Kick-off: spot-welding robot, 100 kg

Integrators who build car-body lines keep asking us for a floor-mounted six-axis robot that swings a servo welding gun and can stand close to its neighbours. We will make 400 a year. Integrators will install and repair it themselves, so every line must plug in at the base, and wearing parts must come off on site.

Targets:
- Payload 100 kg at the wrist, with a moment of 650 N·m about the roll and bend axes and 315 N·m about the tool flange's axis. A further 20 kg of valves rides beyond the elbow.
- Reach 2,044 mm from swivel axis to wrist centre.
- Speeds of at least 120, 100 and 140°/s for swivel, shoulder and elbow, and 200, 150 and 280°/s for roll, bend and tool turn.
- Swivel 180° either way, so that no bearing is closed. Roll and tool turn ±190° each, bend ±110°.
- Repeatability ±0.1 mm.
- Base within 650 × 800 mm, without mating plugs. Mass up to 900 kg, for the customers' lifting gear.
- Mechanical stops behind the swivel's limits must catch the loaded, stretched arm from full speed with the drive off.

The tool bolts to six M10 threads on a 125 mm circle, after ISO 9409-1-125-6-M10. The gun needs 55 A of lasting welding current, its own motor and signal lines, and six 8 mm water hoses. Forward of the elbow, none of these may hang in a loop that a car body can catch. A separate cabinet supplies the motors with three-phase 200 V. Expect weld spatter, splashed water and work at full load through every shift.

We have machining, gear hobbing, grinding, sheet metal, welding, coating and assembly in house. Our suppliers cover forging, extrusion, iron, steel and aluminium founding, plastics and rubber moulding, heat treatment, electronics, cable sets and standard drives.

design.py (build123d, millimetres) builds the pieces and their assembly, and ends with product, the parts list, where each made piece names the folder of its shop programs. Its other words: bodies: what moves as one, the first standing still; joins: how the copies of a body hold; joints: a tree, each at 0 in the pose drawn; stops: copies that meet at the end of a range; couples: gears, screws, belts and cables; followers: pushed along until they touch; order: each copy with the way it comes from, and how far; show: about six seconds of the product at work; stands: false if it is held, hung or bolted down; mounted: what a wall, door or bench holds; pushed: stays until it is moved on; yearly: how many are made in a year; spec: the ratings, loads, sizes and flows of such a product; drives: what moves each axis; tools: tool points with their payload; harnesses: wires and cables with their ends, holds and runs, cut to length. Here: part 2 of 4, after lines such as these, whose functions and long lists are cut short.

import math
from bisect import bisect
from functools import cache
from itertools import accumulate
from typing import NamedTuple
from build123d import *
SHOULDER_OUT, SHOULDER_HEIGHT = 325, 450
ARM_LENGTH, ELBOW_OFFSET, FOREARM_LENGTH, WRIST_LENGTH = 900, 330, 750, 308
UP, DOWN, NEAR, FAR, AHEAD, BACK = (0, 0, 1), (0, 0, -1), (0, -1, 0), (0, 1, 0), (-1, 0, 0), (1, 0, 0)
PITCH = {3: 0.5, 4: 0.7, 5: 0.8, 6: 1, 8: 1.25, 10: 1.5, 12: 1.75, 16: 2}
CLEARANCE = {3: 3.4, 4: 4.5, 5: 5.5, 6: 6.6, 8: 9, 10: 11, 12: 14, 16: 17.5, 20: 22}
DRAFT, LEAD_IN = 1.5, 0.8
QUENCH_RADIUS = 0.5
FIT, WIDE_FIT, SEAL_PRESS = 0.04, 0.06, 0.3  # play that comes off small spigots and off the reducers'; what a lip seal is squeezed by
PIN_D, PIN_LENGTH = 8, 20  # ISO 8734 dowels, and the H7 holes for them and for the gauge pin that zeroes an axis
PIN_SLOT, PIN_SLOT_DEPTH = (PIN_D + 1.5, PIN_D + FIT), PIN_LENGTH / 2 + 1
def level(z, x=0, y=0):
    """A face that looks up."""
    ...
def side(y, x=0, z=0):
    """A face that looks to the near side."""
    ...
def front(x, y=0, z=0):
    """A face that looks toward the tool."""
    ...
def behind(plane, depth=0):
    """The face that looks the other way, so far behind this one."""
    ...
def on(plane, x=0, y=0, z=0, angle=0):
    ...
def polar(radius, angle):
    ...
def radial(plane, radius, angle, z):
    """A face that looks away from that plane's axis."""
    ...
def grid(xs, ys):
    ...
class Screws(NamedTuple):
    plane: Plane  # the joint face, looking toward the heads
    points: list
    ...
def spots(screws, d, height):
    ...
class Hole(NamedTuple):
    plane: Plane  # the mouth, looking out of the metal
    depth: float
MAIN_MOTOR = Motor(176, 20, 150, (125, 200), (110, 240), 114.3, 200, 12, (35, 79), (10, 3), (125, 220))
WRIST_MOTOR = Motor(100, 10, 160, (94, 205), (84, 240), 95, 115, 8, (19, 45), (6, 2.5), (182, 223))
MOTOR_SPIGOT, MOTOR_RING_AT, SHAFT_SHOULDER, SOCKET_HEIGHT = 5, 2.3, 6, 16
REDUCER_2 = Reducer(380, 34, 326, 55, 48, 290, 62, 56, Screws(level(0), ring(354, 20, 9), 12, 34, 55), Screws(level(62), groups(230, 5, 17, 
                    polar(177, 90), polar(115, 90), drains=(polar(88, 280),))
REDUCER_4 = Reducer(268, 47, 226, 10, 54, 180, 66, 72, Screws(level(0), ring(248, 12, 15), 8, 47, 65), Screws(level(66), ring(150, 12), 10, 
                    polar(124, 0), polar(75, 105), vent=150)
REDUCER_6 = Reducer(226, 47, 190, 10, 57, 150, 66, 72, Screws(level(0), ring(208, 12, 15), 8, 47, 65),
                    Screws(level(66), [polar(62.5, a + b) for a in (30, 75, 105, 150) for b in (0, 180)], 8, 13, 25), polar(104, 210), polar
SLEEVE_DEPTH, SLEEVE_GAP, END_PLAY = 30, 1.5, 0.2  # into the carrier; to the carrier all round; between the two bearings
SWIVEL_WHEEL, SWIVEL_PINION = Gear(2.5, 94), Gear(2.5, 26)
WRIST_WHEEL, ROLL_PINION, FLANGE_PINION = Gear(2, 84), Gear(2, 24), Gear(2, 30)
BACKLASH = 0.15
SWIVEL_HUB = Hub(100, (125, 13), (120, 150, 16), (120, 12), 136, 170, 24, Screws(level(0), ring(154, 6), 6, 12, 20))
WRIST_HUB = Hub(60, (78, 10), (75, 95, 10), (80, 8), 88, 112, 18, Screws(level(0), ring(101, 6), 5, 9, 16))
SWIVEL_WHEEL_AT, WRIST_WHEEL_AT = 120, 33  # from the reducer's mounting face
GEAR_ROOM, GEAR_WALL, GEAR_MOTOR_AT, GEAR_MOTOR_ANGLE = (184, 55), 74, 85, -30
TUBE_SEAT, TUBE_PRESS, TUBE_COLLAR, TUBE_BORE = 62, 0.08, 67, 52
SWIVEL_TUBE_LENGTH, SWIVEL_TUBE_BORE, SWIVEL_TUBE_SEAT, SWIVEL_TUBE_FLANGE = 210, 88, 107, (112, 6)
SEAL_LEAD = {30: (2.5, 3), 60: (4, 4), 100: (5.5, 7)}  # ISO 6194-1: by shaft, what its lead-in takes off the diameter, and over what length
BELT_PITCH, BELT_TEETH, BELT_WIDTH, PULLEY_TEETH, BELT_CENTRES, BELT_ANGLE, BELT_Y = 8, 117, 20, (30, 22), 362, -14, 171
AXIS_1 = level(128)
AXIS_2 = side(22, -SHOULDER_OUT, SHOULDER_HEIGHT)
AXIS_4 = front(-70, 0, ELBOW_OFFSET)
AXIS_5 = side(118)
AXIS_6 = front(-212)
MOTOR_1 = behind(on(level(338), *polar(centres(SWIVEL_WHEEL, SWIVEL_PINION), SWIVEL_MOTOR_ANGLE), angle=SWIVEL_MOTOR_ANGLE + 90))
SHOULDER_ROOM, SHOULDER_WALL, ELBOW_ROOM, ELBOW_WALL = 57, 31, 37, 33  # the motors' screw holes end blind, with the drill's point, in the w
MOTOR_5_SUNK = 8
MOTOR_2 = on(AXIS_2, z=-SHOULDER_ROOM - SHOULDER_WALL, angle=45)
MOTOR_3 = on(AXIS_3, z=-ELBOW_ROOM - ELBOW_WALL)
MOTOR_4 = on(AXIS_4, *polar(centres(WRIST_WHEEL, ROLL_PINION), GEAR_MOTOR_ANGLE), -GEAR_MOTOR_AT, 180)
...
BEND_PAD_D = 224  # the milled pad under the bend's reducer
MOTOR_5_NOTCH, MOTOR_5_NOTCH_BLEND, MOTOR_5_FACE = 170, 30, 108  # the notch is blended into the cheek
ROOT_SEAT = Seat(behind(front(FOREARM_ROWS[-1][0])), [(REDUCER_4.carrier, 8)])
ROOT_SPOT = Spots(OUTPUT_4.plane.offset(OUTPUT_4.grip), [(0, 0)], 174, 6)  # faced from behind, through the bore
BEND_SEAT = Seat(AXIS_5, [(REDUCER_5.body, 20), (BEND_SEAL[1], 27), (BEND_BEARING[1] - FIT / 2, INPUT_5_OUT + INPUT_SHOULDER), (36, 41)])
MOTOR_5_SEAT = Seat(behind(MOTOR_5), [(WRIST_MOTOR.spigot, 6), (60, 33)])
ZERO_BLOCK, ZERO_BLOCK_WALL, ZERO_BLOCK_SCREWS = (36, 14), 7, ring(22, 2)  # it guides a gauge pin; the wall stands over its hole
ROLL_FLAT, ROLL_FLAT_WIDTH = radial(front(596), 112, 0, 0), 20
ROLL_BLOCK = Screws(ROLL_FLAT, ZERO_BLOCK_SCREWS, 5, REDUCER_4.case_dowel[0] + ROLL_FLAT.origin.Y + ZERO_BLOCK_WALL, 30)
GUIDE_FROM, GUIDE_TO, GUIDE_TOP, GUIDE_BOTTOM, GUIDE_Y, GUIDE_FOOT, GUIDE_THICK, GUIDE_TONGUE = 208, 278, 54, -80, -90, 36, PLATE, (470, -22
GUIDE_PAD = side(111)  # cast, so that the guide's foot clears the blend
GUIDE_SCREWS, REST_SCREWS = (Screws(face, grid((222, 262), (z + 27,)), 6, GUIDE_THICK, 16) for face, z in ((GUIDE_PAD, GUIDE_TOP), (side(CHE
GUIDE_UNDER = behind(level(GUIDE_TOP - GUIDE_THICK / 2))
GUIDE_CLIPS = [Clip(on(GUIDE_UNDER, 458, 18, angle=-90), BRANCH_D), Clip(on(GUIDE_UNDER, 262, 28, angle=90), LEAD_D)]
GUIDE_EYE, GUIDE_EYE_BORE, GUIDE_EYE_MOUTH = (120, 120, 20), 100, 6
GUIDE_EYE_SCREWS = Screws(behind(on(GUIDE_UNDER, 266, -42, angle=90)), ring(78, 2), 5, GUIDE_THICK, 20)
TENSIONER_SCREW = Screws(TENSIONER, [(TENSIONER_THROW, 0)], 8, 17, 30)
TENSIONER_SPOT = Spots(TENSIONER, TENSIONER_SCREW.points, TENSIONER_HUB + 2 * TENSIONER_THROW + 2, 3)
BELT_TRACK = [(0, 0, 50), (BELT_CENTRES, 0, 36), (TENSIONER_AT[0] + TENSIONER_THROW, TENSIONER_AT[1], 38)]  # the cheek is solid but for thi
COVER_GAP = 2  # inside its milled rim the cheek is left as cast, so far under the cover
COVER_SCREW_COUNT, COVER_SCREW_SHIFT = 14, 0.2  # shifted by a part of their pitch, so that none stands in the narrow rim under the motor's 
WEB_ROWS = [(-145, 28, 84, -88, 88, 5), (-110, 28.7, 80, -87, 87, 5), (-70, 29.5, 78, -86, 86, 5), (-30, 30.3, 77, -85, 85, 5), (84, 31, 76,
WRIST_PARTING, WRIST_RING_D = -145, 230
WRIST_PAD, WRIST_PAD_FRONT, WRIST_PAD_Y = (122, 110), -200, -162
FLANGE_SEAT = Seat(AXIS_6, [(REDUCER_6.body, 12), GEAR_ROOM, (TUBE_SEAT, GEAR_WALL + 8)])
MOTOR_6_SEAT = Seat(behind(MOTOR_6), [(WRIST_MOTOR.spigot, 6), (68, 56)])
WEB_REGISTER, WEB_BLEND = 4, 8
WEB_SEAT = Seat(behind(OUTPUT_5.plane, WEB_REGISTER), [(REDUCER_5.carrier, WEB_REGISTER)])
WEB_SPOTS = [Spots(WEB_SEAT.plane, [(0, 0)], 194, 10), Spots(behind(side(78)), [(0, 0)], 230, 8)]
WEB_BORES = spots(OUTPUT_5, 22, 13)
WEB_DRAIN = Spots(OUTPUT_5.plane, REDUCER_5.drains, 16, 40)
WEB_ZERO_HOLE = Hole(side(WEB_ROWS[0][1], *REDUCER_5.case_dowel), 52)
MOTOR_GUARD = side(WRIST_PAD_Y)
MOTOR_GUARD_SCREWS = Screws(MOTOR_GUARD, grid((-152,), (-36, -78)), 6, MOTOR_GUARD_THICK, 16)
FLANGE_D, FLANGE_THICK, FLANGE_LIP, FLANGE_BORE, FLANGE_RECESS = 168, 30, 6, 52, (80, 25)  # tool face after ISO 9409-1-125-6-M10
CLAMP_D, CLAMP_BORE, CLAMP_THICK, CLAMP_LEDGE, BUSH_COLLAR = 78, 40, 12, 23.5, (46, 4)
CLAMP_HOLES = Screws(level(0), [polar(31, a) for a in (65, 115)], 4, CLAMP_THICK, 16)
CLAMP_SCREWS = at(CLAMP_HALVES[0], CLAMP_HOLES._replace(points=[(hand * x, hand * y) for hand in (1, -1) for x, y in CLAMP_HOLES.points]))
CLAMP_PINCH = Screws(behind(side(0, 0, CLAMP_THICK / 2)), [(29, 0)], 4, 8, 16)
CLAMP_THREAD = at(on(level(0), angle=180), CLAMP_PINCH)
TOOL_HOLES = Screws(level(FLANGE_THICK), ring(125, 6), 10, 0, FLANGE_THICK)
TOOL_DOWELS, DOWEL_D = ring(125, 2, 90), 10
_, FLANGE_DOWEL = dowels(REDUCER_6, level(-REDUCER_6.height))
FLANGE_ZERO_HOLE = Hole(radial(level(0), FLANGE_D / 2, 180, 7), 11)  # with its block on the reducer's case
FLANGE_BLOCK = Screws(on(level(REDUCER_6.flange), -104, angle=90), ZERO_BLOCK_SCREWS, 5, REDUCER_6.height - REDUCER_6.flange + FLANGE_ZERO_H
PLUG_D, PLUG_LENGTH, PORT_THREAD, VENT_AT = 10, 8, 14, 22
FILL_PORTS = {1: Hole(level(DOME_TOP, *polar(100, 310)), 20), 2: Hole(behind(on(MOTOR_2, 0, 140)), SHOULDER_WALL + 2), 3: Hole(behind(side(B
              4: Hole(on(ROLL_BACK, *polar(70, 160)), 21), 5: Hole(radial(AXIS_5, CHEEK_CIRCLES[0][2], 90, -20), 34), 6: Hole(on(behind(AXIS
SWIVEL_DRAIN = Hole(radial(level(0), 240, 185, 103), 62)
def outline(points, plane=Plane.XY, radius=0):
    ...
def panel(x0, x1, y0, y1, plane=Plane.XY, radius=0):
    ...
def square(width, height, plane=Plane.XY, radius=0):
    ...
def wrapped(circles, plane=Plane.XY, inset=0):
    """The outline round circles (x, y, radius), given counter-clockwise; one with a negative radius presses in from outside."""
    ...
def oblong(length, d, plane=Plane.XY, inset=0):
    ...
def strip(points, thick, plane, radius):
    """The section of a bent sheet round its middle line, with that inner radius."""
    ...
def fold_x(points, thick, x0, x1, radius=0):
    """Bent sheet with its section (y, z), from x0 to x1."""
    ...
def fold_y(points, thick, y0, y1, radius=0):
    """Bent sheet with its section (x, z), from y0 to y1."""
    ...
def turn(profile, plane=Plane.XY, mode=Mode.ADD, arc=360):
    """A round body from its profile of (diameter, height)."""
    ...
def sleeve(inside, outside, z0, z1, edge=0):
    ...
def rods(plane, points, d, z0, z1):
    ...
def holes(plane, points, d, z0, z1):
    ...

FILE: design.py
def tap(*sets):
    for s in sets:
        holes(s.plane, s.points, s.size, -s.thread, 0.5)
        holes(s.plane, s.points, s.size - PITCH[s.size], -s.drilled, 0)


def tap_sheet(thick, *sets):
    for s in sets:
        holes(s.plane, s.points, s.size, -thick - 0.5, 0.5)


def clear(*sets):
    for s in sets:
        holes(s.plane, s.points, CLEARANCE[s.size], -0.5, s.grip + 0.5)


def spot(*sets):
    for s in sets:
        holes(s.plane, s.points, s.d, 0, s.height)


def bore(*seats):
    for seat in seats:
        profile = [point for d, top, depth, lead in seat.stages for point in ((d + 2 * lead, -top), (d, -top - lead), (d, -depth))]
        turn([(0, 0), *dict.fromkeys(profile), (0, profile[-1][1])], seat.plane, Mode.SUBTRACT)


def port(*ports):
    for hole in ports:
        holes(hole.plane, [(0, 0)], PLUG_D, -PORT_THREAD, 0.5)
        turn([(0, 0), (PLUG_D - 1, 0), (PLUG_D - 1, -hole.depth), (0, -hole.depth - 0.3 * (PLUG_D - 1))], hole.plane, Mode.SUBTRACT)


def drains(reducer):
    return [Hole(level(reducer.height, x, y), reducer.height + reducer.spigot) for x, y in reducer.drains]


def vents(reducer):
    return [Hole(radial(level(0), reducer.d / 2, reducer.vent, VENT_AT), (reducer.d - reducer.carrier) / 2)] * bool(reducer.vent)


def ream(*pin_holes, d=PIN_D):
    for hole in pin_holes:
        holes(hole.plane, [(0, 0)], d, -hole.depth, 0.5)


def slot(*pin_slots):
    for hole in pin_slots:
        extrude(oblong(*PIN_SLOT, hole.plane.offset(-hole.depth)), hole.depth + 0.5, dir=hole.plane.z_dir, mode=Mode.SUBTRACT)


def within(plane, screws):
    """Screws, as seen from a piece that stands on that plane."""
    return at(Plane(plane.location.inverse()), screws)


def teeth(gear, plane):
    """Involute teeth of 20 degrees, the first on x."""
    pitch = gear.module * gear.teeth / 2
    base, root, tip = pitch * math.cos(math.radians(20)), pitch - 1.25 * gear.module, gear.tip / 2
    unrolled = lambda r: math.sqrt((r / base) ** 2 - 1) - math.acos(base / r)
    half = lambda r: math.degrees((math.pi * gear.module / 2 - BACKLASH) / (2 * pitch) + unrolled(pitch) - unrolled(max(r, base)))
    low, step, edges = max(base, root), 360 / gear.teeth, []
    radii = [low + (tip - low) * (k / 4) ** 1.5 for k in range(5)]
    for a in (k * step for k in range(gear.teeth)):
        for hand in (-1, 1):
            edges.append(Edge.make_spline([Vector(polar(r, a + hand * half(r))) for r in radii]))
            if low > root:
                edges.append(Edge.make_line(polar(root, a + hand * half(low)), polar(low, a + hand * half(low))))
        edges.append(Edge.make_three_point_arc(*(polar(tip, a + t) for t in (-half(tip), 0, half(tip)))))
        edges.append(Edge.make_three_point_arc(*(polar(root, a + t) for t in (half(low), step / 2, step - half(low)))))
    return plane * Face(Wire(edges))


def section(x, y0, y1, z0, z1, n, heel=None):
    """A cast link's outline across x, widest at z = 0 and drafted both ways. n: 2 is an ellipse, 6 nearly square; heel: the n of its lower far quarter."""
    y, half, edges = (y0 + y1) / 2, (y1 - y0) / 2, []
    for high in (z1, z0):
        lean = math.tan(math.radians(DRAFT)) * abs(high)
        turns = [k * math.pi / 400 for k in range(401)]
        powers = [2 / (heel if heel and high == z0 and t < math.pi / 2 else n) for t in turns]
        rise = [abs(math.sin(t)) ** powers[k] if 0 < k < 400 else 0 for k, t in enumerate(turns)]
        fine = [Vector(x, y + (half - lean * r) * math.copysign(abs(math.cos(t)) ** power, math.cos(t)), high * r) for t, r, power in zip(turns, rise, powers)]
        run = [0, *accumulate((b - a).length for a, b in zip(fine, fine[1:]))]
        places = [(bisect(run, s := run[-1] * k / 12) - 1, s) for k in range(1, 12)]
        points = [fine[0], *(fine[i] + (fine[i + 1] - fine[i]) * ((s - run[i]) / (run[i + 1] - run[i])) for i, s in places), fine[-1]]
        ways = [Vector(0, -lean, way * high).normalized() * (run[-1] / 12) for way in (1, -1)]
        edges.append(Edge.make_spline(points, ways, parameters=list(range(13)), scale=False))
    return Wire(edges)


def even(rows, count=20):
    """Rows at even steps, on curves that pass through the given ones and never overshoot them."""
    steps = [math.hypot(b[0] - a[0], max(abs(v - u) for u, v in zip(a[1:5], b[1:5]))) for a, b in zip(rows, rows[1:])]
    rates = [[(v - u) / h for u, v in zip(a, b)] for a, b, h in zip(rows, rows[1:], steps)]
    slopes = [rates[0], *([2 * p * q / (p + q) if p * q > 0 else 0 for p, q in zip(a, b)] for a, b in zip(rates, rates[1:])), rates[-1]]
    out = []
    for i in range(count):
        s, k = i * sum(steps) / (count - 1), 0
        while k < len(steps) - 1 and s > steps[k]:
            s, k = s - steps[k], k + 1
        t, h = s / steps[k], steps[k]
        out.append([(1 + 2 * t) * (1 - t) ** 2 * a + t * (1 - t) ** 2 * h * p + t * t * (3 - 2 * t) * b + t * t * (t - 1) * h * q
                    for a, b, p, q in zip(rows[k], rows[k + 1], slopes[k], slopes[k + 1])])
    return out


def body(rows, wall=0, plane=Plane.XY):
    """A smooth solid through rows (x, y0, y1, z0, z1, n); with a wall, the room inside it."""
    rows = [(x, y0 + wall, y1 - wall, z0 + wall, z1 - wall, *fullness) for x, y0, y1, z0, z1, *fullness in rows]
    return Solid.make_loft([plane * section(*row) for row in even(rows)])


UPRIGHT = Plane((0, 0, 0), (0, 0, 1), (-1, 0, 0))  # for bodies that run up z and part at x = 0
COVER_FACE = side(COVER_Y)
COVER_LINE = wrapped(CHEEK_CIRCLES, inset=CHEEK_BEVEL[0] + CHEEK_RIM / 2).outer_wire()
COVER_SCREWS = Screws(behind(COVER_FACE), [(p.X, -p.Y) for p in COVER_LINE.positions([(k + COVER_SCREW_SHIFT) / COVER_SCREW_COUNT for k in range(COVER_SCREW_COUNT)])], 5, COVER_THICK, 12)


# ---------------------------------------------------------------- castings
# The junctions that carry the arm are blended; the patterns' lesser inside corners have no fillets
@cache
def base_outside():
    with BuildPart() as base:
        turn([(0, 0), (DRUM_FOOT_D, 0), (DRUM_TOP_D, AXIS_1.origin.Z), (0, AXIS_1.origin.Z)])
        for angle in (45, -45):
            with BuildSketch():
                SlotOverall(FEET_SPAN, FOOT_WIDTH, rotation=angle)
            extrude(amount=FOOT_HEIGHT, taper=5)
        fillet([e for e in base.edges().filter_by(GeomType.CIRCLE).filter_by_position(Axis.Z, FOOT_HEIGHT - 1, FOOT_HEIGHT + 1) if e.radius > DRUM_TOP_D / 2], FOOT_BLEND)
        for angle in ZERO_ANGLES:
            extrude(panel(DRUM_TOP_D / 2 - 8, ZERO_LUG[0], -ZERO_LUG[1] / 2, ZERO_LUG[1] / 2, on(level(ZERO_LUG[2]), angle=angle), 5), FOOT_HEIGHT - ZERO_LUG[2] - 2, taper=-DRAFT)
        extrude(square(FLAT_WIDTH, FLATS_SPAN, radius=8), FLAT_HEIGHT, taper=DRAFT)
        extrude(panel(150, BULKHEAD_X, -110, 110, radius=10), FLAT_HEIGHT, taper=DRAFT)  # the roof of the cable tunnel
        extrude(square(BULKHEAD_THICK, BULKHEAD_WIDTH, level(0, BULKHEAD_X), 8), BULKHEAD_HEIGHT, taper=DRAFT)
        extrude(panel(*TROUGH, level(TROUGH_FLOOR), TROUGH_CORNER), BULKHEAD_HEIGHT, taper=-DRAFT, mode=Mode.SUBTRACT)
        extrude(panel(225, BULKHEAD_X, -205, 205, radius=8), FOOT_HEIGHT - 3, taper=5)  # the web between feet and bulkhead
        extrude(panel(180, TAIL_END, -TAIL_WIDTH / 2, TAIL_WIDTH / 2, radius=10), TAIL_HEIGHT, taper=5)
    return base.part


@cache
def base_room():
    with BuildPart() as room:
        turn([(0, -30), (BASE_ROOM_D, -30), (BASE_ROOM_D, BASE_ROOM_HEIGHT - 16), (BASE_ROOM_D - 32, BASE_ROOM_HEIGHT), (0, BASE_ROOM_HEIGHT)])
        extrude(square(FLAT_WIDTH - 2 * FLAT_WALL, FLATS_SPAN - 2 * FLAT_WALL - 8, level(-30), 14), BASE_ROOM_HEIGHT + 29)
        extrude(square(*SIDE_WINDOW, side(0, 0, 52), 14), FLATS_SPAN / 2 + 25, both=True)
        extrude(panel(-TUNNEL_WIDTH / 2, TUNNEL_WIDTH / 2, TAIL_HEIGHT, BASE_ROOM_HEIGHT - 2, front(BULKHEAD_X + BULKHEAD_THICK / 2 + 18), 12), 184)
    return room.part


def make_base():
    with BuildPart() as base:
        add(base_outside())
        add(base_room(), mode=Mode.SUBTRACT)
        extrude(panel(*RAIL_BED, level(RAIL.origin.Z), RAIL_BED_CORNER), BULKHEAD_HEIGHT, mode=Mode.SUBTRACT)
        extrude(panel(*BUFFER_BAY, level(BUFFER_BAY_FLOOR), TROUGH_CORNER), BULKHEAD_HEIGHT, mode=Mode.SUBTRACT)
        bore(BASE_SEAT)
        spot(ANCHOR_SPOTS, DRUM_SPOT)
        clear(ANCHORS)
        holes(level(0), LOCATING_HOLES, LOCATING_D, 0, FOOT_HEIGHT)
        slot(CASE_DOWEL_1)
        ream(*ZERO_LUG_HOLES)
        port(SWIVEL_DRAIN)
        tap(CASE_1, TRANSPORT_HOLES, HOOD_SCREWS, PANEL_SCREWS, EARTH_HOLE, RAIL_SCREWS, *ABUTMENT_HOLES, *SIDE_SCREWS, *(clip.screws for clip in BASE_CLIPS))
    return base.part


@cache
def turret_outside():
    with BuildPart(mode=Mode.PRIVATE) as tie:
        extrude(outline(CHEEK_TIE, level(TABLE_TOP), 8), CHEEK_TIE_TOP + TIE_RISE - TABLE_TOP, taper=DRAFT)
        extrude(panel(TIE_BLEND_X, 60, 0, 100, side(0, 0, CHEEK_TIE_TOP), TIE_BLEND), 150, dir=FAR, mode=Mode.SUBTRACT)
    with BuildPart() as turret:
        turn([(0, TABLE_UNDER), (TABLE_D, TABLE_UNDER), (TABLE_D - 2, TABLE_TOP), (DOME_D, TABLE_TOP), (DOME_D - 10, DOME_TOP), (0, DOME_TOP)])
        fillet(turret.edges().filter_by(GeomType.CIRCLE).filter_by_position(Axis.Z, TABLE_TOP, DOME_TOP), 5)
        extrude(square(MOTOR_BOSS, MOTOR_BOSS, behind(MOTOR_1).offset(TABLE_UNDER - MOTOR_1.origin.Z), 22), MOTOR_1.origin.Z - TABLE_UNDER, taper=DRAFT)
        for x in (-EYE_X, EYE_X):  # pads for the transport brackets
            extrude(square(EYE_WIDTH, 2 * EYE_Y, level(TABLE_UNDER, x), 6), TABLE_TOP - TABLE_UNDER - 1, taper=DRAFT)
        cheek = [(-SHOULDER_OUT, SHOULDER_HEIGHT, REDUCER_2.d / 2), *((x, z + 10, 10) for x, z in CHEEK_FOOT)]
        extrude(wrapped(cheek, side(AXIS_2.origin.Y + CHEEK_RELIEF)), CHEEK_THICK - CHEEK_RELIEF, dir=FAR)
        turn([(0, 0), (REDUCER_2.d, 0), (REDUCER_2.d, -CHEEK_RELIEF), (0, -CHEEK_RELIEF)], AXIS_2)
        loft([outline(points, level(z), 10) for z, points in BUTTRESS], ruled=True)
        extrude(outline(BUTTRESS_POCKET, level(TABLE_TOP + 1), 10), BUTTRESS[-1][0] - TABLE_TOP, taper=-DRAFT, mode=Mode.SUBTRACT)
        loft([outline(points, level(z), 8) for z, points in BUTTRESS_RIB], ruled=True)
        crown = SHOULDER_ROOM + SHOULDER_WALL - CHEEK_THICK
        turn([(0, 0), (CHEEK_BACK_D - 24, 0), (CHEEK_BACK_D + 20, crown), (0, crown)], MOTOR_2)
        add(tie.part)
        corner = front(12 - DOME_D / 2, AXIS_2.origin.Y + CHEEK_RELIEF, TABLE_TOP)
        cove = panel(0, CHEEK_BLEND, -2, CHEEK_BLEND) - oblong(2 * CHEEK_BLEND, 2 * CHEEK_BLEND, level(0, CHEEK_BLEND, CHEEK_BLEND))
        extrude(corner * cove, (TABLE_D - DOME_D) / 2 + 6, dir=AHEAD)
        extrude(Plane((2 - TABLE_D / 2, corner.origin.Y, TABLE_UNDER + 16), NEAR, DOWN) * cove, 17, dir=UP)
        for plane, points, heel in STOP_LUGS:
            lug = outline(points, plane.offset(-CHEEK_RELIEF), 4)
            loft([lug, outline(points, plane.offset(-STOP_LUG_THICK), 4), outline(heel, plane.offset(-CHEEK_THICK), 4)], ruled=True)
            extrude(lug - oblong(STOP_LUG_INSIDE, STOP_LUG_INSIDE, plane.offset(-CHEEK_RELIEF)), lug.center().Y - STOP_LUG_NEAR, dir=NEAR)
        extrude(wrapped([(-40, 0, ZERO_EAR_SIZE[0]), (0, 0, ZERO_EAR_SIZE[0] / 2)], ZERO_EAR), ZERO_EAR_SIZE[1], dir=FAR)
    return turret.part


def make_turret():
    with BuildPart() as turret:
        add(turret_outside())
        bore(TURRET_SEAT, MOTOR_1_SEAT, SHOULDER_SEAT, MOTOR_2_SEAT)
        spot(TURRET_SPOTS, CLEAT_SPOTS, SHOULDER_SPOT)
        clear(OUTPUT_1)
        tap(CASE_2, MOTOR_1_SCREWS, MOTOR_2_SCREWS, CLEAT_SCREWS, DOG_SCREWS, ZERO_PIN_HOLE, STAND_SCREWS, LOOP_SCREWS, POST_SCREWS, *EYE_HOLES)
        for screws in (STAND_SCREWS, LOOP_SCREWS):
            holes(screws.plane, screws.points, screws.size - PITCH[screws.size], TABLE_UNDER - TABLE_TOP, 0)
        slot(OUTPUT_DOWEL_1, CASE_DOWEL_2)
        ream(TABLE_ZERO_HOLE, ZERO_EAR_HOLE)
        port(FILL_PORTS[1], FILL_PORTS[2])
    return turret.part


@cache
def arm_tube(wall=0):
    rows = [(s, near, far, -half, half, n) for s, near, far, half, n in ARM_ROWS]
    if wall:  # the room runs out past both ends
        rows[0], rows[-1] = (-2, *rows[0][1:]), (ARM_LENGTH + 2, *rows[-1][1:])
    return body(rows, wall, UPRIGHT)


@cache
def arm_hubs():
    with BuildPart() as hubs:
        for height, (inner_d, outer_d, inner, outer), (dish, floor), bridge, blend in zip((0, ARM_LENGTH), (LOWER_HUB, UPPER_HUB), (LOWER_DISH, UPPER_DISH), BRIDGES, HUB_BLENDS):
            (thick_d, thick), (thin_d, thin) = blend
            add(revolve(side(0, 0, height) * outline([(thick_d / 2 - 8, -inner), (thin_d / 2, -inner), (thin_d / 2, -thin), (thick_d / 2, -thick), (thick_d / 2 - 8, -thick)], Plane.XZ),
                        Axis((0, 0, height), FAR), mode=Mode.PRIVATE) & arm_tube(ARM_WALL / 2))
            turn([(0, -inner), (inner_d, -inner), (outer_d, -outer - 3), (outer_d - 6, -outer), (dish + 8, -outer), (dish - 8, -floor), (0, -floor)], side(0, 0, height))
            extrude(panel(-DISH_WAY[0] / 2, DISH_WAY[0] / 2, 0, DISH_WAY[1], bridge), 30, mode=Mode.SUBTRACT)
            extrude(panel(-35, 35, 100, BRIDGE_STEP + 4, bridge, 8), floor - inner + 8)  # the pad under the clip bridge
        extrude(outline(ARM_LUG, side(UPPER_HUB[2] - 2, 0, ARM_LENGTH), 4), ARM_LUG_THICK)
        length, width, height = HUB_PAD_SIZE
        extrude(oblong(length, width, on(HUB_PAD, (length - width) / 2, 0, height)), height + 6, dir=FAR)
    return hubs.part


@cache
def arm_stops():
    """The lug that carries the shoulder's buffers, and the horn that the elbow's buffer meets."""
    with BuildPart() as stops:
        extrude(panel(-60, STRIKER[3] + 3, *STRIKER[:2], Plane.YZ, 4), STRIKER[2] / 2, both=True, taper=DRAFT)
        loft([outline(points, HORN.offset(z), 6) for z, points in HORN_ROWS], ruled=True)
    return stops.part


@cache
def arm_scoops():
    """The arm is scooped open at both ends, for the bolts and the cables."""
    with BuildPart() as scoops:
        for curve, end in ((LOWER_SCOOP, -10), (UPPER_SCOOP, ARM_LENGTH + 10)):
            with BuildSketch(Plane.YZ):
                with BuildLine():
                    Spline(*curve)
                    Polyline(curve[-1], (curve[-1][0], end), (curve[0][0], end), curve[0])
                make_face()
            extrude(amount=200, both=True)
        for height, radius, floor in (LOWER_ARCH, UPPER_ARCH):
            add(rods(side(floor, 0, height), [(0, 0)], 2 * radius, 0, 90))
    return scoops.part


def make_lower_arm():
    with BuildPart() as arm:
        add(arm_tube())
        add(arm_stops())
        add(arm_tube(ARM_WALL), mode=Mode.SUBTRACT)
        add(arm_scoops(), mode=Mode.SUBTRACT)
        add(arm_hubs())
        extrude(square(2 * STRIKER[2], 2 * STRIKER[2], STRIKER_ZERO_HOLE.plane), 5, mode=Mode.SUBTRACT)
        bore(ARM_SEAT_2, ARM_SEAT_3)
        spot(*ARM_SPOTS, *ARM_DRAINS)
        clear(OUTPUT_2, OUTPUT_3)
        slot(OUTPUT_DOWEL_2, OUTPUT_DOWEL_3)
        ream(STRIKER_ZERO_HOLE, HUB_ZERO_HOLE)
        tap(ARC_SCREWS, ARM_LUG_HOLE, HUB_PAD_HOLE, *BRIDGE_SCREWS, *STRIKER_HOLES)
    return arm.part

@cache
def elbow_outside():
    """Boss and barrel are blended into the neck, and then cut back to their open faces."""
    with BuildPart(mode=Mode.PRIVATE) as boss:
        turn([(0, -BOSS_FAR), (BOSS_D, -BOSS_FAR), (BOSS_D, 20 - BOSS_NEAR), (0, 20 - BOSS_NEAR)], on(side(0), angle=-90))
        fillet(boss.faces().sort_by(Axis.Y)[-1].edges(), BOSS_EDGE)
    with BuildPart(mode=Mode.PRIVATE) as relief:
        d = ROLL_FACE_D + 2 * ROLL_BLEND
        turn([(0, 0), (d, 0), (d + 5, 95), (0, 95)], on(AXIS_4, angle=90))
        fillet(relief.faces().sort_by(Axis.X)[-1].edges(), ROLL_BLEND)
    with BuildPart() as housing:
        turn([(0, 90), (BARREL_D - 9, 90), (BARREL_D, -GEAR_WALL), (0, -GEAR_WALL)], on(AXIS_4, angle=90))
        fillet(housing.faces().sort_by(Axis.X)[-1].edges(), BARREL_EDGE)
        for solid, radius in zip((body(NECK_ROWS, plane=UPRIGHT), boss.part), NECK_BLENDS):
            add(solid)
            fillet(housing.edges(Select.NEW), radius)
        split(bisect_by=ELBOW_SEAT.plane, keep=Keep.BOTTOM)
        add(relief.part, mode=Mode.SUBTRACT)
        pad = square(ROLL_PAD, ROLL_PAD, front(0, MOTOR_4.origin.Y, MOTOR_4.origin.Z), 12)
        extrude(pad, MOTOR_4.origin.X, dir=(1, 0, 0), taper=3)
        extrude(pad, 20, dir=(-1, 0, 0), taper=3)
        turn([(0, 0), (BUFFER_POST[0] + 4, 0), (BUFFER_POST[0] + 10, -BUFFER_FACE.origin.X), (0, -BUFFER_FACE.origin.X)], BUFFER_FACE)
        extrude(square(46, LOAD_PAD_SIZE[1], front(0, LOAD_PAD.origin.Y - 20, ELBOW_OFFSET), 6), LOAD_PAD_SIZE[0], taper=DRAFT)
    return housing.part


@cache
def elbow_pockets():
    with BuildPart(mode=Mode.PRIVATE) as roof:
        extrude(square(2 * BOSS_D, 2 * BOSS_D, level(NECK_ROOM[1])), 300)
        turn([(0, NECK_ROOF[0][1]), *NECK_ROOF, (0, NECK_ROOF[1][1])], on(AXIS_4, angle=90))
        fillet(roof.edges(Select.NEW).filter_by(GeomType.LINE, reverse=True), 20)
    with BuildPart(mode=Mode.PRIVATE) as floor:
        extrude(square(2 * BOSS_D, 2 * BOSS_D, level(NECK_ROOM[0])), -300)
        add(rods(on(side(0), angle=-90), [(0, 0)], BOSS_D - 4, -200, 200))
        fillet(floor.edges(Select.NEW).filter_by(Axis.Y), 20)
    with BuildPart() as pockets:
        add(body([(z, near, far - NECK_HAUNCH, *rest) for z, near, far, *rest in NECK_ROWS[:6]], NECK_WALL, UPRIGHT))
        for end in (roof, floor):
            add(end.part, mode=Mode.SUBTRACT)
            fillet(pockets.edges(Select.NEW), NECK_ROOM_BLEND)
        extrude(oblong(*NECK_WINDOW, side(-60, *NECK_WINDOW_AT)), 120, dir=FAR)
        extrude(square(MOTOR_3_WELL, MOTOR_3_WELL, behind(MOTOR_3), 20), 45)
    return pockets.part


def make_elbow_housing():
    with BuildPart() as housing:
        add(elbow_outside())
        add(elbow_pockets(), mode=Mode.SUBTRACT)
        extrude(square(ROLL_PAD - 2, ROLL_PAD - 2, behind(MOTOR_4), 10), 25, mode=Mode.SUBTRACT)
        split(bisect_by=LOAD_PAD, keep=Keep.BOTTOM)
        spot(FORK_SPOT)
        bore(ELBOW_SEAT, MOTOR_3_SEAT, ROLL_SEAT, MOTOR_4_SEAT)
        tap(CASE_3, CASE_4, MOTOR_3_SCREWS, MOTOR_4_SCREWS, BUFFER_HOLE, FORK_HOLE, CARRIER_SCREWS, BATTERY_PLATE_SCREWS, LOAD_HOLES, *GUARD_SCREWS)
        slot(CASE_DOWEL_3, CASE_DOWEL_4)
        port(FILL_PORTS[3], FILL_PORTS[4])
    return housing.part


@cache
def forearm_cheek():
    with BuildPart() as cheek:
        inset, start = CHEEK_BEVEL
        loft([wrapped(CHEEK_CIRCLES, side(y), less) for y, less in ((CHEEK_INSIDE, 0), (start, 0), (COVER_Y, inset))], ruled=True)
        fillet(cheek.faces().sort_by(Axis.Y)[0].edges(), SHELL_BLEND)
    return cheek.part


@cache
def forearm_outside():
    with BuildPart() as forearm:
        add(forearm_cheek())
        add(body([(*row, heel) for row, heel in zip(FOREARM_ROWS, FOREARM_HEEL)]))
        fillet(forearm.edges(Select.NEW).filter_by_position(Axis.X, FOREARM_ROWS[0][0] + 1, ROOT_INSIDE), SHELL_BLEND)
    return forearm.part


@cache
def forearm_room():
    """The hollow of the forearm with its open near side."""
    rows = [(x, near, far - FOREARM_HAUNCH * (x <= FOREARM_ROWS[4][0]), *rest) for x, near, far, *rest in FOREARM_ROWS]
    with BuildPart(mode=Mode.PRIVATE) as notch:
        extrude(square(MOTOR_5_NOTCH, MOTOR_5_NOTCH, side(CHEEK_INSIDE, MOTOR_5.origin.X, MOTOR_5.origin.Z)), 260)
        fillet(notch.edges(), MOTOR_5_NOTCH_BLEND)
    with BuildPart() as room:
        add(body([(rows[0][0] - 4, *rows[0][1:]), *rows[1:-1], (ROOT_INSIDE, *rows[-1][1:])], FOREARM_WALL))
        split(bisect_by=side(CHEEK_INSIDE))
        fillet(room.faces().sort_by(Axis.Y)[-1].edges().filter_by_position(Axis.X, rows[0][0], ROOT_INSIDE), SHELL_ROOM_BLEND)
        with BuildSketch():
            with BuildLine():
                Spline(*WINDOW)
                Polyline(WINDOW[-1], (120, WINDOW[-1][1]), (120, WINDOW[0][1]), WINDOW[0])
            make_face()
        extrude(amount=185, both=True)
        add(notch.part)
        add(rods(ROOT_SEAT.plane, [(0, 0)], ROOT_BORE, -50, 45))
        split(bisect_by=side(CHEEK_INSIDE))
        extrude(panel(GUIDE_FROM, GUIDE_TO, GUIDE_TOP + 8, GUIDE_TOP + GUIDE_FOOT + 8, GUIDE_PAD, 5), -11, taper=-20, mode=Mode.SUBTRACT)
    return room.part


@cache
def belt_room():
    with BuildPart() as room:
        extrude(wrapped(CHEEK_CIRCLES, COVER_FACE.offset(COVER_GAP), CHEEK_BEVEL[0] + CHEEK_RIM), COVER_GAP + 10, dir=FAR)
        extrude(wrapped(BELT_TRACK, BELT.offset(BELT_Y - BELT_FLOOR)), COVER_Y - BELT_FLOOR + 10, dir=FAR)
    return room.part


def make_forearm():
    with BuildPart() as forearm:
        add(forearm_outside())
        add(rods(AXIS_5, [(0, 0)], BEND_PAD_D, -SHELL_BLEND, 0))
        add(forearm_room(), mode=Mode.SUBTRACT)
        add(belt_room(), mode=Mode.SUBTRACT)
        spot(TENSIONER_SPOT, ROOT_SPOT)
        extrude(square(MOTOR_5_FACE, MOTOR_5_FACE, behind(MOTOR_5), 10), MOTOR_5_SUNK, mode=Mode.SUBTRACT)
        extrude(square(2 * ZERO_BLOCK[0], ROLL_FLAT_WIDTH, ROLL_FLAT), 5, mode=Mode.SUBTRACT)
        bore(ROOT_SEAT, BEND_SEAT, MOTOR_5_SEAT)
        clear(OUTPUT_4)
        tap(CASE_5, MOTOR_5_SCREWS, GUIDE_SCREWS, REST_SCREWS, COVER_SCREWS, TENSIONER_SCREW, ROLL_BLOCK)
        slot(OUTPUT_DOWEL_4, CASE_DOWEL_5)
        port(FILL_PORTS[5])
    return forearm.part


@cache
def wrist_outside():
    parting = AXIS_6.origin.X - WRIST_PARTING
    with BuildPart() as wrist:
        turn([(0, 0), (REDUCER_6.d, 0), (WRIST_RING_D, parting), (WRIST_RING_D - 10, -GEAR_WALL), (0, -GEAR_WALL)], on(AXIS_6, angle=90))
        radius, *last = WEB_ROWS[-1]
        tip = [(x, last[0] + x / 50, last[1] - x / 50, -z, z, last[4]) for x, z in (polar(radius, a) for a in range(88, 5, -10))]
        add(body(WEB_ROWS[:-1] + tip))
        fillet(wrist.edges(Select.NEW), WEB_BLEND)
        pad = square(*WRIST_PAD, front(WRIST_PARTING, WRIST_PAD_Y - 3 + WRIST_PAD[0] / 2, MOTOR_6.origin.Z), 14)
        extrude(pad, MOTOR_6.origin.X - WRIST_PARTING, dir=(1, 0, 0), taper=2)
        extrude(pad, WRIST_PARTING - WRIST_PAD_FRONT, dir=(-1, 0, 0), taper=6)
    return wrist.part


def make_wrist_body():
    with BuildPart() as wrist:
        add(wrist_outside())
        split(bisect_by=MOTOR_GUARD, keep=Keep.BOTTOM)
        spot(*WEB_SPOTS, WEB_BORES, WEB_DRAIN)
        bore(FLANGE_SEAT, MOTOR_6_SEAT, WEB_SEAT)
        clear(OUTPUT_5)
        tap(CASE_6, MOTOR_6_SCREWS, MOTOR_GUARD_SCREWS)
        slot(OUTPUT_DOWEL_5, CASE_DOWEL_6)
        ream(WEB_ZERO_HOLE)
        port(FILL_PORTS[6])
    return wrist.part


# ---------------------------------------------------------------- turned, hobbed and milled pieces
def wheel_profile(gear, hub, stock=0):
    pilot, web, recess = hub.pilot - 2 * stock, hub.screws.grip, hub.flange + 4
    return [(pilot + 1, 0), (gear.tip - 1, 0), (gear.tip, 0.5), (gear.tip, hub.width - 0.5), (gear.tip - 1, hub.width), (recess, hub.width), (recess, web), (pilot, web), (pilot, 0.5)]


def round_corners(part, *corners):
    """Inside corners (diameter, height) of a piece that is quenched."""
    fillet([e for e in part.edges().filter_by(GeomType.CIRCLE) if any(math.dist((2 * e.radius, e.arc_center.Z), corner) < 0.01 for corner in corners)], QUENCH_RADIUS)


def gear_wheel(gear, hub):
    with BuildPart() as wheel:
        extrude(teeth(gear, level(0)), hub.width)
        for z, way in ((0, 1), (hub.width, -1)):
            turn([(gear.tip - 3, z - way), (gear.tip + 2, z - way), (gear.tip + 2, z + 1.5 * way)], mode=Mode.SUBTRACT)
        turn([(0, 0), (0, hub.width), *wheel_profile(gear, hub)[5:], (hub.pilot + 1, 0)], mode=Mode.SUBTRACT)
        round_corners(wheel, wheel_profile(gear, hub)[6])
        clear(hub.screws)
    return wheel.part


def make_swivel_wheel():
    return gear_wheel(SWIVEL_WHEEL, SWIVEL_HUB)


def make_wrist_wheel():
    return gear_wheel(WRIST_WHEEL, WRIST_HUB)


PINIONS = {"swivel": (SWIVEL_PINION, MAIN_MOTOR, 54, 64, 92), "roll": (ROLL_PINION, WRIST_MOTOR, 34, 33, 53), "flange": (FLANGE_PINION, WRIST_MOTOR, 34, 33, 53)}  # hub; teeth from, to


def pinion_profile(gear, motor, hub, start, end, stock=0):
    d, floor = motor.shaft[0] - 2 * stock, motor.shaft[1] + 1
    recess = (MAIN_PLATE if motor is MAIN_MOTOR else WRIST_PLATE) + 1
    return [(d + 1.6, SHAFT_SHOULDER), (hub - 1, SHAFT_SHOULDER), (hub, SHAFT_SHOULDER + 0.5), (hub, start), (gear.tip, start), (gear.tip, end),
            (recess, end), (recess, floor), (d, floor), (d, SHAFT_SHOULDER + 0.8)]


def pinion(gear, motor, hub, start, end):  # keyway after DIN 6885
    profile = pinion_profile(gear, motor, hub, start, end)
    with BuildPart() as part:
        turn([(0, SHAFT_SHOULDER), *profile[1:4], (0, start)])
        extrude(teeth(gear, level(start)), end - start)
        turn([(0, SHAFT_SHOULDER), (0, end), *profile[6:], profile[0]], mode=Mode.SUBTRACT)
        round_corners(part, profile[3], profile[7])
        extrude(panel(0, keyway(motor), -motor.key[0] / 2, motor.key[0] / 2), end, mode=Mode.SUBTRACT)
    return part.part


def keyway(motor):
    return motor.shaft[0] / 2 + motor.key[1] + 0.3


def make_swivel_pinion():
    return pinion(*PINIONS["swivel"])


def make_roll_pinion():
    return pinion(*PINIONS["roll"])


def make_flange_pinion():
    return pinion(*PINIONS["flange"])


def swivel_tube_profile(stock=0):
    d, seat, (flange, thick), shoulder = SWIVEL_HUB.tube - FIT / 2 + 2 * stock, SWIVEL_TUBE_SEAT + TUBE_PRESS + 2 * stock, SWIVEL_TUBE_FLANGE, WHEEL_1.origin.Z + SWIVEL_HUB.width + END_PLAY - DOME_TOP
    less, lead = SEAL_LEAD[SWIVEL_HUB.tube]
    return [(SWIVEL_TUBE_BORE + 3, -SWIVEL_TUBE_LENGTH), (SWIVEL_HUB.tube - less, -SWIVEL_TUBE_LENGTH), (d, lead - SWIVEL_TUBE_LENGTH), (d, shoulder), (seat - 1, shoulder), (seat, shoulder + 1), (seat, 0),
            (flange, 0), (flange, thick - 1), (flange - 2, thick), (SWIVEL_TUBE_BORE + 10, thick), (SWIVEL_TUBE_BORE, -4), (SWIVEL_TUBE_BORE, 4 - SWIVEL_TUBE_LENGTH)]


def make_swivel_tube():  # keeps the harness out of the grease
    with BuildPart() as tube:
        turn(swivel_tube_profile())
    return tube.part


def swivel_liner_profile():
    d, (flange, thick) = SWIVEL_TUBE_BORE - LINER_PLAY, SWIVEL_TUBE_FLANGE
    end = -thick - SWIVEL_TUBE_LENGTH - LINER_FLANGE
    return [(d - 3, end), (d - 1, end), (d, end + 0.5), (d, 0), (flange, 0), (flange, LINER_FLANGE), (d + 2, LINER_FLANGE), (LINER_BORE, -6), (LINER_BORE, end + 6)]


def make_swivel_liner():
    with BuildPart() as liner:
        turn(swivel_liner_profile())
    return liner.part


def wrist_tube_profile(stock=0):
    d, seat, end, collar, floor = WRIST_HUB.tube - FIT / 2 + 2 * stock, TUBE_SEAT + TUBE_PRESS + 2 * stock, REDUCER_4.height - 1, -WRIST_WHEEL_AT - WRIST_HUB.width - END_PLAY, -GEAR_ROOM[1]
    less, lead = SEAL_LEAD[WRIST_HUB.tube]
    return [(TUBE_BORE + 3, -GEAR_WALL), (seat - 1.5, -GEAR_WALL), (seat, 2 - GEAR_WALL), (seat, floor), (TUBE_COLLAR, floor), (TUBE_COLLAR, collar), (d, collar),
            (d, end - lead), (WRIST_HUB.tube - less, end), (TUBE_BORE + 2, end), (TUBE_BORE, end - 3), (TUBE_BORE, 4 - GEAR_WALL)]


def make_wrist_tube():  # its collar is caught between the gear room's floor and the wheel's bearing
    with BuildPart() as tube:
        turn(wrist_tube_profile())
    return tube.part


def flange_profile():
    recess, floor = FLANGE_RECESS[0], FLANGE_THICK - FLANGE_RECESS[1]
    return [(REDUCER_6.carrier + 1.6, -FLANGE_LIP), (FLANGE_D - 1, -FLANGE_LIP), (FLANGE_D, 0.5 - FLANGE_LIP), (FLANGE_D, FLANGE_THICK - 1), (FLANGE_D - 2, FLANGE_THICK),
            (recess + 2, FLANGE_THICK), (recess, FLANGE_THICK - 1), (recess, floor), (FLANGE_BORE + 4, floor), (FLANGE_BORE, floor - 2), (FLANGE_BORE, 0),
            (REDUCER_6.carrier, 0), (REDUCER_6.carrier, 0.8 - FLANGE_LIP)]


FLANGE_HOLES = within(OUTPUT_6.plane, OUTPUT_6)
FLANGE_BORES = spots(FLANGE_HOLES, 15, FLANGE_THICK - FLANGE_HOLES.grip)


def make_tool_flange():
    with BuildPart() as flange:
        turn(flange_profile())
        clear(FLANGE_HOLES)
        spot(FLANGE_BORES)
        tap_sheet(FLANGE_THICK, TOOL_HOLES)
        tap_sheet(FLANGE_THICK - FLANGE_RECESS[1], within(OUTPUT_6.plane, CLAMP_SCREWS))
        holes(level(0), TOOL_DOWELS, DOWEL_D, 0, FLANGE_THICK)
        slot(FLANGE_DOWEL)
        ream(FLANGE_ZERO_HOLE)
    return flange.part


def flange_clamp_blank():
    with BuildPart() as half:
        turn(sleeve(CLAMP_BORE, CLAMP_D, 0, CLAMP_THICK), arc=180)
        for hand in (-1, 1):
            extrude(panel(hand * CLAMP_LEDGE, hand * CLAMP_D, CLAMP_PINCH.grip, CLAMP_D, radius=1.5), CLAMP_THICK, mode=Mode.SUBTRACT)
    return half.part


def make_flange_clamp():
    with BuildPart() as half:
        add(flange_clamp_blank())
        clear(CLAMP_HOLES, CLAMP_PINCH)
        tap_sheet(CLAMP_PINCH.grip, CLAMP_THREAD)
    return half.part


GUIDE_EYE_FACE, GUIDE_EYE_HOLES = side(-GUIDE_EYE[2] / 2, 0, -GUIDE_EYE[1] / 2), within(GUIDE_EYE_SCREWS.plane, GUIDE_EYE_SCREWS)


def make_guide_eye():
    width, height, thick = GUIDE_EYE
    with BuildPart() as eye:
        extrude(square(width, thick), -height)
        holes(GUIDE_EYE_FACE, [(0, 0)], GUIDE_EYE_BORE, -thick, 0)
        fillet(eye.edges().filter_by(GeomType.CIRCLE), GUIDE_EYE_MOUTH)
        tap(GUIDE_EYE_HOLES)
    return eye.part


def stud(hole):
    """A threaded end with its relief, below z = 0."""
    d, pitch = hole.size, PITCH[hole.size]
    return [(0, -hole.length), (d - 1.5 * pitch, -hole.length), (d, 0.75 * pitch - hole.length), (d, -2 * pitch), (d - 1.5 * pitch, -2 * pitch), (d - 1.5 * pitch, 0)]


def zero_pin_profile():
    root, tip, length = ZERO_PIN
    return stud(ZERO_PIN_HOLE) + [(root, 0), (root, 30), (tip, length - 2), (tip - 4, length), (0, length)]


def make_zero_pin():  # the pointer by which the swivel is zeroed
    with BuildPart() as pin:
        turn(zero_pin_profile())
    return pin.part


BUFFER_STUD = Screws(level(BUFFER_POST[1]), [(0, 0)], 10, 0, 20)


def buffer_post_profile():
    d, length = BUFFER_POST
    return stud(BUFFER_HOLE) + [(d - 2, 0), (d, 1), (d, length - 1), (d - 2, length), (0, length)]


def make_buffer_post():
    with BuildPart() as post:
        turn(buffer_post_profile())
        tap(BUFFER_STUD)
    return post.part


DOG = on(DOG_SCREWS.plane, DOG_X)


def make_stop_dog():  # its nose meets the pawl
    with BuildPart() as dog:
        for length, width, height in (DOG_BAR, DOG_LUG, DOG_NOSE):
            extrude(panel(0, length, -width / 2, width / 2), height)
        clear(within(DOG, DOG_SCREWS))
    return dog.part


def pawl_flank():
    return [(PAWL_FOOT[1] / 2, PAWL_HAUNCH[0]), (PAWL_WIDTH / 2, PAWL_HAUNCH[1]), (PAWL_WIDTH / 2, PAWL_HEIGHT)]


def make_stop_pawl():
    flank = [(PAWL_FOOT[1] / 2, 0), *pawl_flank()]
    with BuildPart() as pawl:
        extrude(outline(flank + [(-y, z) for y, z in flank[::-1]], Plane.YZ), PAWL_THICK / 2, both=True)
        fillet(pawl.edges().filter_by(Axis.X).filter_by_position(Axis.Z, PAWL_HAUNCH[1] - 1, PAWL_HAUNCH[1] + 1), PAWL_BLEND)
        extrude(square(*PAWL_FOOT[:2]), PAWL_FOOT[2])
    return pawl.part


def make_stop_rail():
    width, length, height = RAIL_SIZE
    with BuildPart() as rail:
        extrude(square(width, length), height)
        extrude(square(PAWL_THICK + PAWL_PLAY, length, level(RAIL_FLOOR)), height, mode=Mode.SUBTRACT)
        extrude(square(RAIL_SLOT[0], length, level(RAIL_FLOOR)), RAIL_SLOT[1], mode=Mode.SUBTRACT)
        clear(within(RAIL, RAIL_SCREWS))
        spot(RAIL_BORES)
    return rail.part


def guide_hole(screws):
    return Hole(side(-ZERO_BLOCK[1] / 2, 0, screws.grip - ZERO_BLOCK_WALL), ZERO_BLOCK[1] + 1)


def zero_block(screws):
    with BuildPart() as block:
        extrude(square(*ZERO_BLOCK), screws.grip)
        clear(within(screws.plane, screws))
        ream(guide_hole(screws))
    return block.part


def make_roll_zero_block():
    return zero_block(ROLL_BLOCK)


def make_flange_zero_block():
    return zero_block(FLANGE_BLOCK)


# ---------------------------------------------------------------- sheet pieces
def make_side_plate():
    with BuildPart() as plate:
        extrude(square(*SIDE_PLATE[:2], radius=8), SIDE_PLATE[2])
        clear(SIDE_PLATE_HOLES)
    return plate.part


RATING_FACE, RATING_PLATE = side(-(HOOD_WIDTH + HOOD_THICK) / 2, 368, 112), (92, 50, 1)
RATING_HOLES = Screws(level(0), grid((-40, 40), (0,)), 3, RATING_PLATE[2], 5)
RATING_SCREWS = at(RATING_FACE, RATING_HOLES)


def make_rating_plate():
    with BuildPart() as plate:
        extrude(square(*RATING_PLATE[:2], radius=3), RATING_PLATE[2])
        clear(RATING_HOLES)
    return plate.part


def make_connector_hood():
    y, foot, top = HOOD_WIDTH / 2, TAIL_HEIGHT + HOOD_THICK / 2, HOOD_HEIGHT - HOOD_THICK / 2
    low, high = ((on(BULKHEAD_BACK, 0, z, GASKET[1] - GASKET_PRESS).origin.X, z) for z in (TAIL_HEIGHT + 2 * HOOD_THICK, HOOD_HEIGHT - 2 * HOOD_THICK))
    with BuildPart() as hood:
        fold_x([(-y - HOOD_FOOT, foot), (-y, foot), (-y, top), (y, top), (y, foot), (y + HOOD_FOOT, foot)], HOOD_THICK, high[0], HOOD_TO)
        extrude(outline([high, low, (low[0], 0), (BULKHEAD_X, 0), (BULKHEAD_X, high[1])], side(0)), HOOD_WIDTH, both=True, mode=Mode.SUBTRACT)  # it follows the bulkhead's draft
        clear(HOOD_SCREWS)
        tap_sheet(HOOD_THICK, RATING_SCREWS)
    return hood.part


def make_hood_gasket():
    y, top = HOOD_WIDTH / 2, HOOD_HEIGHT - HOOD_THICK / 2
    with BuildPart() as gasket:
        extrude(strip([(-y, TAIL_HEIGHT + 0.1), (-y, top), (y, top), (y, TAIL_HEIGHT + 0.1)], GASKET[0], level(0), 1), GASKET[1], dir=UP)
    return gasket.part


def make_connector_panel():
    x, foot, y = PANEL.origin.X - PANEL_THICK / 2, TAIL_HEIGHT + PANEL_THICK / 2, HOOD_WIDTH / 2 - HOOD_THICK
    with BuildPart() as plate:
        fold_y([(x - 32, foot), (x, foot), (x, HOOD_HEIGHT - HOOD_THICK - 1)], PANEL_THICK, -y, y)
        for plane, socket in BASE_SOCKETS:
            extrude(square(*socket.cut, plane, 2), -PANEL_THICK, mode=Mode.SUBTRACT)
        for plane in UNIONS:
            holes(plane, [(0, 0)], UNION_HOLE, -PANEL_THICK, 0)
        clear(PANEL_SCREWS)
        tap_sheet(PANEL_THICK, *BASE_SOCKET_SCREWS)
    return plate.part


def make_harness_stand():
    y, foot = STAND.origin.Y + BRACKET / 2, TABLE_TOP + BRACKET / 2
    (x0, _), (x1, _), knee, top, _ = STAND_OUTLINE
    with BuildPart() as stand:
        fold_x([(y + 48, foot), (y, foot), (y, top[1])], BRACKET, x0, x1, BRACKET_BEND)
        extrude(outline([knee, (x1, top[1]), top], STAND), -BRACKET, mode=Mode.SUBTRACT)
        clear(STAND_SCREWS, MAST_SCREWS)
        tap_sheet(BRACKET, STAND_CLIP.screws)
    return stand.part

def make_harness_mast():
    with BuildPart() as mast:
        extrude(wrapped(MAST_OUTLINE, MAST_SCREWS.plane), BRACKET, dir=FAR)
        for window in MAST_WINDOWS:
            extrude(wrapped(window, MAST_SCREWS.plane), BRACKET, dir=FAR, mode=Mode.SUBTRACT)
        tap_sheet(BRACKET, MAST_SCREWS, *(clip.screws for clip in MAST_CLIPS))
    return mast.part


def make_lead_post():
    y, foot = POST_FACE.origin.Y - BRACKET / 2, TABLE_TOP + BRACKET / 2
    with BuildPart() as post:
        fold_x([(y + 48, foot), (y, foot), (y, POST_TOP)], BRACKET, POST_FROM, POST_TO, BRACKET_BEND)
        clear(POST_SCREWS)
        tap_sheet(BRACKET, POST_CLIP.screws)
    return post.part


def make_loop_bracket():
    y, foot = LOOP_FACE.origin.Y + BRACKET / 2, TABLE_TOP + BRACKET / 2
    with BuildPart() as bracket:
        fold_x([(y - 48, foot), (y, foot), (y, LOOP_TOP)], BRACKET, LOOP_FROM, LOOP_TO, BRACKET_BEND)
        clear(LOOP_SCREWS)
        tap_sheet(BRACKET, *(clip.screws for clip in LOOP_CLIPS))
    return bracket.part


def make_shoulder_arc():
    with BuildPart() as arc:
        turn(sleeve(2 * ARC_INSIDE, 2 * ARC_OUTSIDE, 0, ARC_THICK), on(level(0), angle=270 - ARC_SPAN / 2), arc=ARC_SPAN)
        clear(within(ARC_SCREWS.plane, ARC_SCREWS))
    return arc.part


def make_clip_bridge():
    low, high = BRIDGE_THICK / 2, BRIDGE_RISE - BRIDGE_THICK / 2
    with BuildPart() as bridge:
        fold_x([(BRIDGE_FROM, low), (BRIDGE_STEP, low), (BRIDGE_STEP, high), (BRIDGE_TO, high)], BRIDGE_THICK, -BRIDGE_WIDTH / 2, BRIDGE_WIDTH / 2)
        clear(BRIDGE_HOLES)
        tap_sheet(BRIDGE_THICK, *(clip.screws for clip in BRIDGE_CLIPS))
    return bridge.part


def make_elbow_guard():
    with BuildPart() as guard:
        turn(sleeve(BOSS_D, BOSS_D + 2 * SHEET, -GUARD_WIDTH, 0), on(side(BOSS_NEAR + 1), angle=GUARD_FROM), arc=GUARD_SPAN)
        clear(*GUARD_SCREWS)
    return guard.part


def make_box_carrier():
    z, x, half = -BRACKET / 2, ROLL_BACK.origin.X + BRACKET / 2, CARRIER_WIDTH / 2
    leg_from, leg_y, leg = CARRIER_LEG
    drop = polar(WING_DROP, 225)
    with BuildPart() as carrier:
        fold_y([(x, -51), (x, z), (CARRIER_PLATE, z)], BRACKET, -half, half, BRACKET_BEND)
        fold_x([(0, z), (-WING_OUT, z), (drop[0] - WING_OUT, drop[1] + z)], BRACKET, WING_X - WING_WIDTH / 2, WING_X + WING_WIDTH / 2, BRACKET_BEND)
        extrude(square(*WING_HEAD, Plane(BOX.location.inverse() * WING_FACE.location), 6), -BRACKET)
        fold_x([(-half, z), (leg_y, z), (leg_y, -leg)], BRACKET, leg_from, CARRIER_END, BRACKET_BEND)
        extrude(panel(WING_X, leg_from, -half, 0), -BRACKET)
        clear(within(BOX, CARRIER_SCREWS))
        tap_sheet(BRACKET, *(within(BOX, s) for s in (BOX_SCREWS, BOX_EARTH, *COUPLING_SCREWS, *(clip.screws for clip in CARRIER_CLIPS))))
    return carrier.part


def make_junction_box():
    y, low, high = (BOX_WIDTH - SHEET) / 2, SHEET / 2, BOX_HEIGHT - SHEET / 2
    with BuildPart() as box:
        fold_x([(BOX_LIP - y, high), (-y, high), (-y, low), (y, low), (y, high), (y - BOX_LIP, high)], SHEET, BOX_FROM + SHEET, BOX_TO - SHEET)
        for x, z in BOX_WINDOWS:
            extrude(square(*BOX_WINDOW, on(within(BOX, BOX_PLATE_SCREWS).plane, x, z), 8), -SHEET, mode=Mode.SUBTRACT)
        holes(OUTLET, [(0, 0)], GROMMET_HOLE, -SHEET, 0)
        clear(*(within(BOX, s) for s in (BOX_SCREWS, BOX_EARTH, COUPLING_SCREWS[0])))
        for screws in (LID_SCREWS, BOX_PLATE_SCREWS):
            holes(within(BOX, screws).plane, screws.points, CLINCH_HOLE, -SHEET - 0.5, 0.5)
    return box.part


def make_box_front():  # both end walls are TIG welded all round, and ground flush
    with BuildPart() as wall:
        extrude(square(BOX_WIDTH, BOX_HEIGHT, radius=2 * SHEET), -SHEET)
    return wall.part


def make_box_back():
    with BuildPart() as wall:
        add(make_box_front())
        holes(level(0), [(0, 0)], GROMMET_HOLE, -SHEET, 0)
    return wall.part


def lid_outline():
    return panel(BOX_FROM - LID_OVERHANG, BOX_TO + LID_OVERHANG, -BOX_WIDTH / 2, BOX_WIDTH / 2, radius=3)


def make_junction_lid():
    with BuildPart() as lid:
        extrude(lid_outline(), SHEET)
        clear(within(LID_SCREWS.plane, LID_SCREWS))
    return lid.part


def make_lid_gasket():
    y = (BOX_WIDTH - SHEET) / 2 - BOX_LIP
    with BuildPart() as gasket:
        extrude(lid_outline(), FOAM)
        extrude(panel(BOX_FROM + SHEET + LID_OVERHANG, BOX_TO - SHEET - LID_OVERHANG, -y, y, radius=3), FOAM, mode=Mode.SUBTRACT)
        holes(level(0), LID_SCREWS.points, FOAM_SPACER[1], 0, FOAM)
    return gasket.part


def make_box_plate():
    with BuildPart() as plate:
        extrude(square(*BOX_PLATE, radius=3), SHEET)
        clear(BOX_PLATE_HOLES)
    return plate.part


def make_plate_gasket():
    with BuildPart() as gasket:
        extrude(square(*BOX_PLATE, radius=3), FOAM)
        for x, y in BOX_WINDOWS:
            extrude(square(*BOX_WINDOW, level(0, x, y), 8), FOAM, mode=Mode.SUBTRACT)
        holes(level(0), BOX_PLATE_HOLES.points, FOAM_SPACER[1], 0, FOAM)
    return gasket.part


def make_battery_plate():
    with BuildPart() as plate:
        extrude(outline(BATTERY_OUTLINE, radius=6), -BATTERY_THICK)
        clear(within(BATTERY_FACE, BATTERY_PLATE_SCREWS))
        tap_sheet(BATTERY_THICK, *(within(BATTERY_FACE, s) for s in (BATTERY_COVER_SCREWS, BOARD_SCREWS, ARCH_CLIP.screws, LEAD_SCREWS, GLAND_HOLE)))
    return plate.part


def make_battery_cover():
    x, y, top, low = BATTERY_BOX[0] / 2 - SHEET, (BATTERY_BOX[1] - SHEET) / 2, BATTERY_BOX[2] - SHEET / 2, SHEET / 2
    with BuildPart() as cover:
        fold_x([(-y - BATTERY_FLANGE, low), (-y, low), (-y, top), (y, top), (y, low), (y + BATTERY_FLANGE, low)], SHEET, -x, x)
        clear(within(BATTERY_FACE, BATTERY_COVER_SCREWS))
    return cover.part


def make_battery_cover_end():  # TIG welded all round, and ground flush
    _, width, height = BATTERY_BOX
    with BuildPart() as wall:
        extrude(panel(-width / 2, width / 2, 0, height), SHEET)
        fillet(wall.edges().filter_by(Axis.Z).group_by(Axis.Y)[-1], 2 * SHEET)
        extrude(panel(-width / 2 - SHEET, width / 2 + SHEET, 0, SHEET), SHEET)
    return wall.part


def make_battery_gasket():
    length, width, _ = BATTERY_BOX
    with BuildPart() as gasket:
        extrude(square(length + 2 * LID_OVERHANG, width + 2 * BATTERY_FLANGE, radius=8), FOAM)
        extrude(square(length - 2 * (SHEET + LID_OVERHANG), width - 2 * SHEET, radius=3), FOAM, mode=Mode.SUBTRACT)
        holes(level(0), BATTERY_COVER_SCREWS.points, FOAM_SPACER[1], 0, FOAM)
    return gasket.part


def make_lead_bracket():
    x, y = LEAD_SCREWS.plane.origin.X + LEAD_THICK / 2, LEAD_FACE.origin.Y - LEAD_THICK / 2
    (root, low), *_, (_, high) = LEAD_OUTLINE
    with BuildPart() as bracket:
        extrude(strip([(x, y + LEAD_FOOT), (x, y), (root + LEAD_THICK, y)], LEAD_THICK, level(low), LEAD_THICK), high - low, dir=UP)
        extrude(outline(LEAD_OUTLINE, behind(LEAD_FACE)), LEAD_THICK)
        fillet(bracket.edges().filter_by(Axis.Y).filter_by_position(Axis.X, 2 * root, math.inf), 10)
        clear(LEAD_SCREWS)
        tap_sheet(LEAD_THICK, *(clip.screws for clip in LEAD_CLIPS))
    return bracket.part


def make_battery_board():
    with BuildPart() as board:
        extrude(square(*BOARD_SIZE[:2]), BOARD_SIZE[2])
        holes(level(0), BOARD_HOLES, 3.2, 0, BOARD_SIZE[2])
        for x, y in CELLS:
            holes(level(0, x, y), CELL_PEGS, PEG_D, 0, BOARD_SIZE[2])
    return board.part


def make_cable_guide():
    y, (end, near, far) = GUIDE_PAD.origin.Y - GUIDE_THICK / 2, GUIDE_TONGUE
    with BuildPart() as guide:
        fold_x([(y, GUIDE_TOP + GUIDE_FOOT), (y, GUIDE_TOP), (GUIDE_Y, GUIDE_TOP), (GUIDE_Y, GUIDE_BOTTOM + 8)], GUIDE_THICK, GUIDE_FROM, GUIDE_TO, PLATE_BEND)
        extrude(panel(GUIDE_FROM, end, near, far, level(GUIDE_UNDER.origin.Z), 6), GUIDE_THICK)
        clear(GUIDE_SCREWS, GUIDE_EYE_SCREWS)
        tap_sheet(GUIDE_THICK, *(clip.screws for clip in GUIDE_CLIPS))
    return guide.part


def make_cable_rest():
    y = CHEEK_INSIDE - GUIDE_THICK / 2
    with BuildPart() as rest:
        fold_x([(GUIDE_Y, GUIDE_BOTTOM), (y, GUIDE_BOTTOM), (y, GUIDE_BOTTOM + GUIDE_FOOT)], GUIDE_THICK, GUIDE_FROM, GUIDE_TO, PLATE_BEND)
        clear(REST_SCREWS)
    return rest.part


def make_belt_cover():
    with BuildPart() as cover:
        extrude(wrapped(CHEEK_CIRCLES, COVER_FACE, CHEEK_BEVEL[0]), COVER_THICK, dir=(0, 1, 0))
        clear(COVER_SCREWS)
    return cover.part
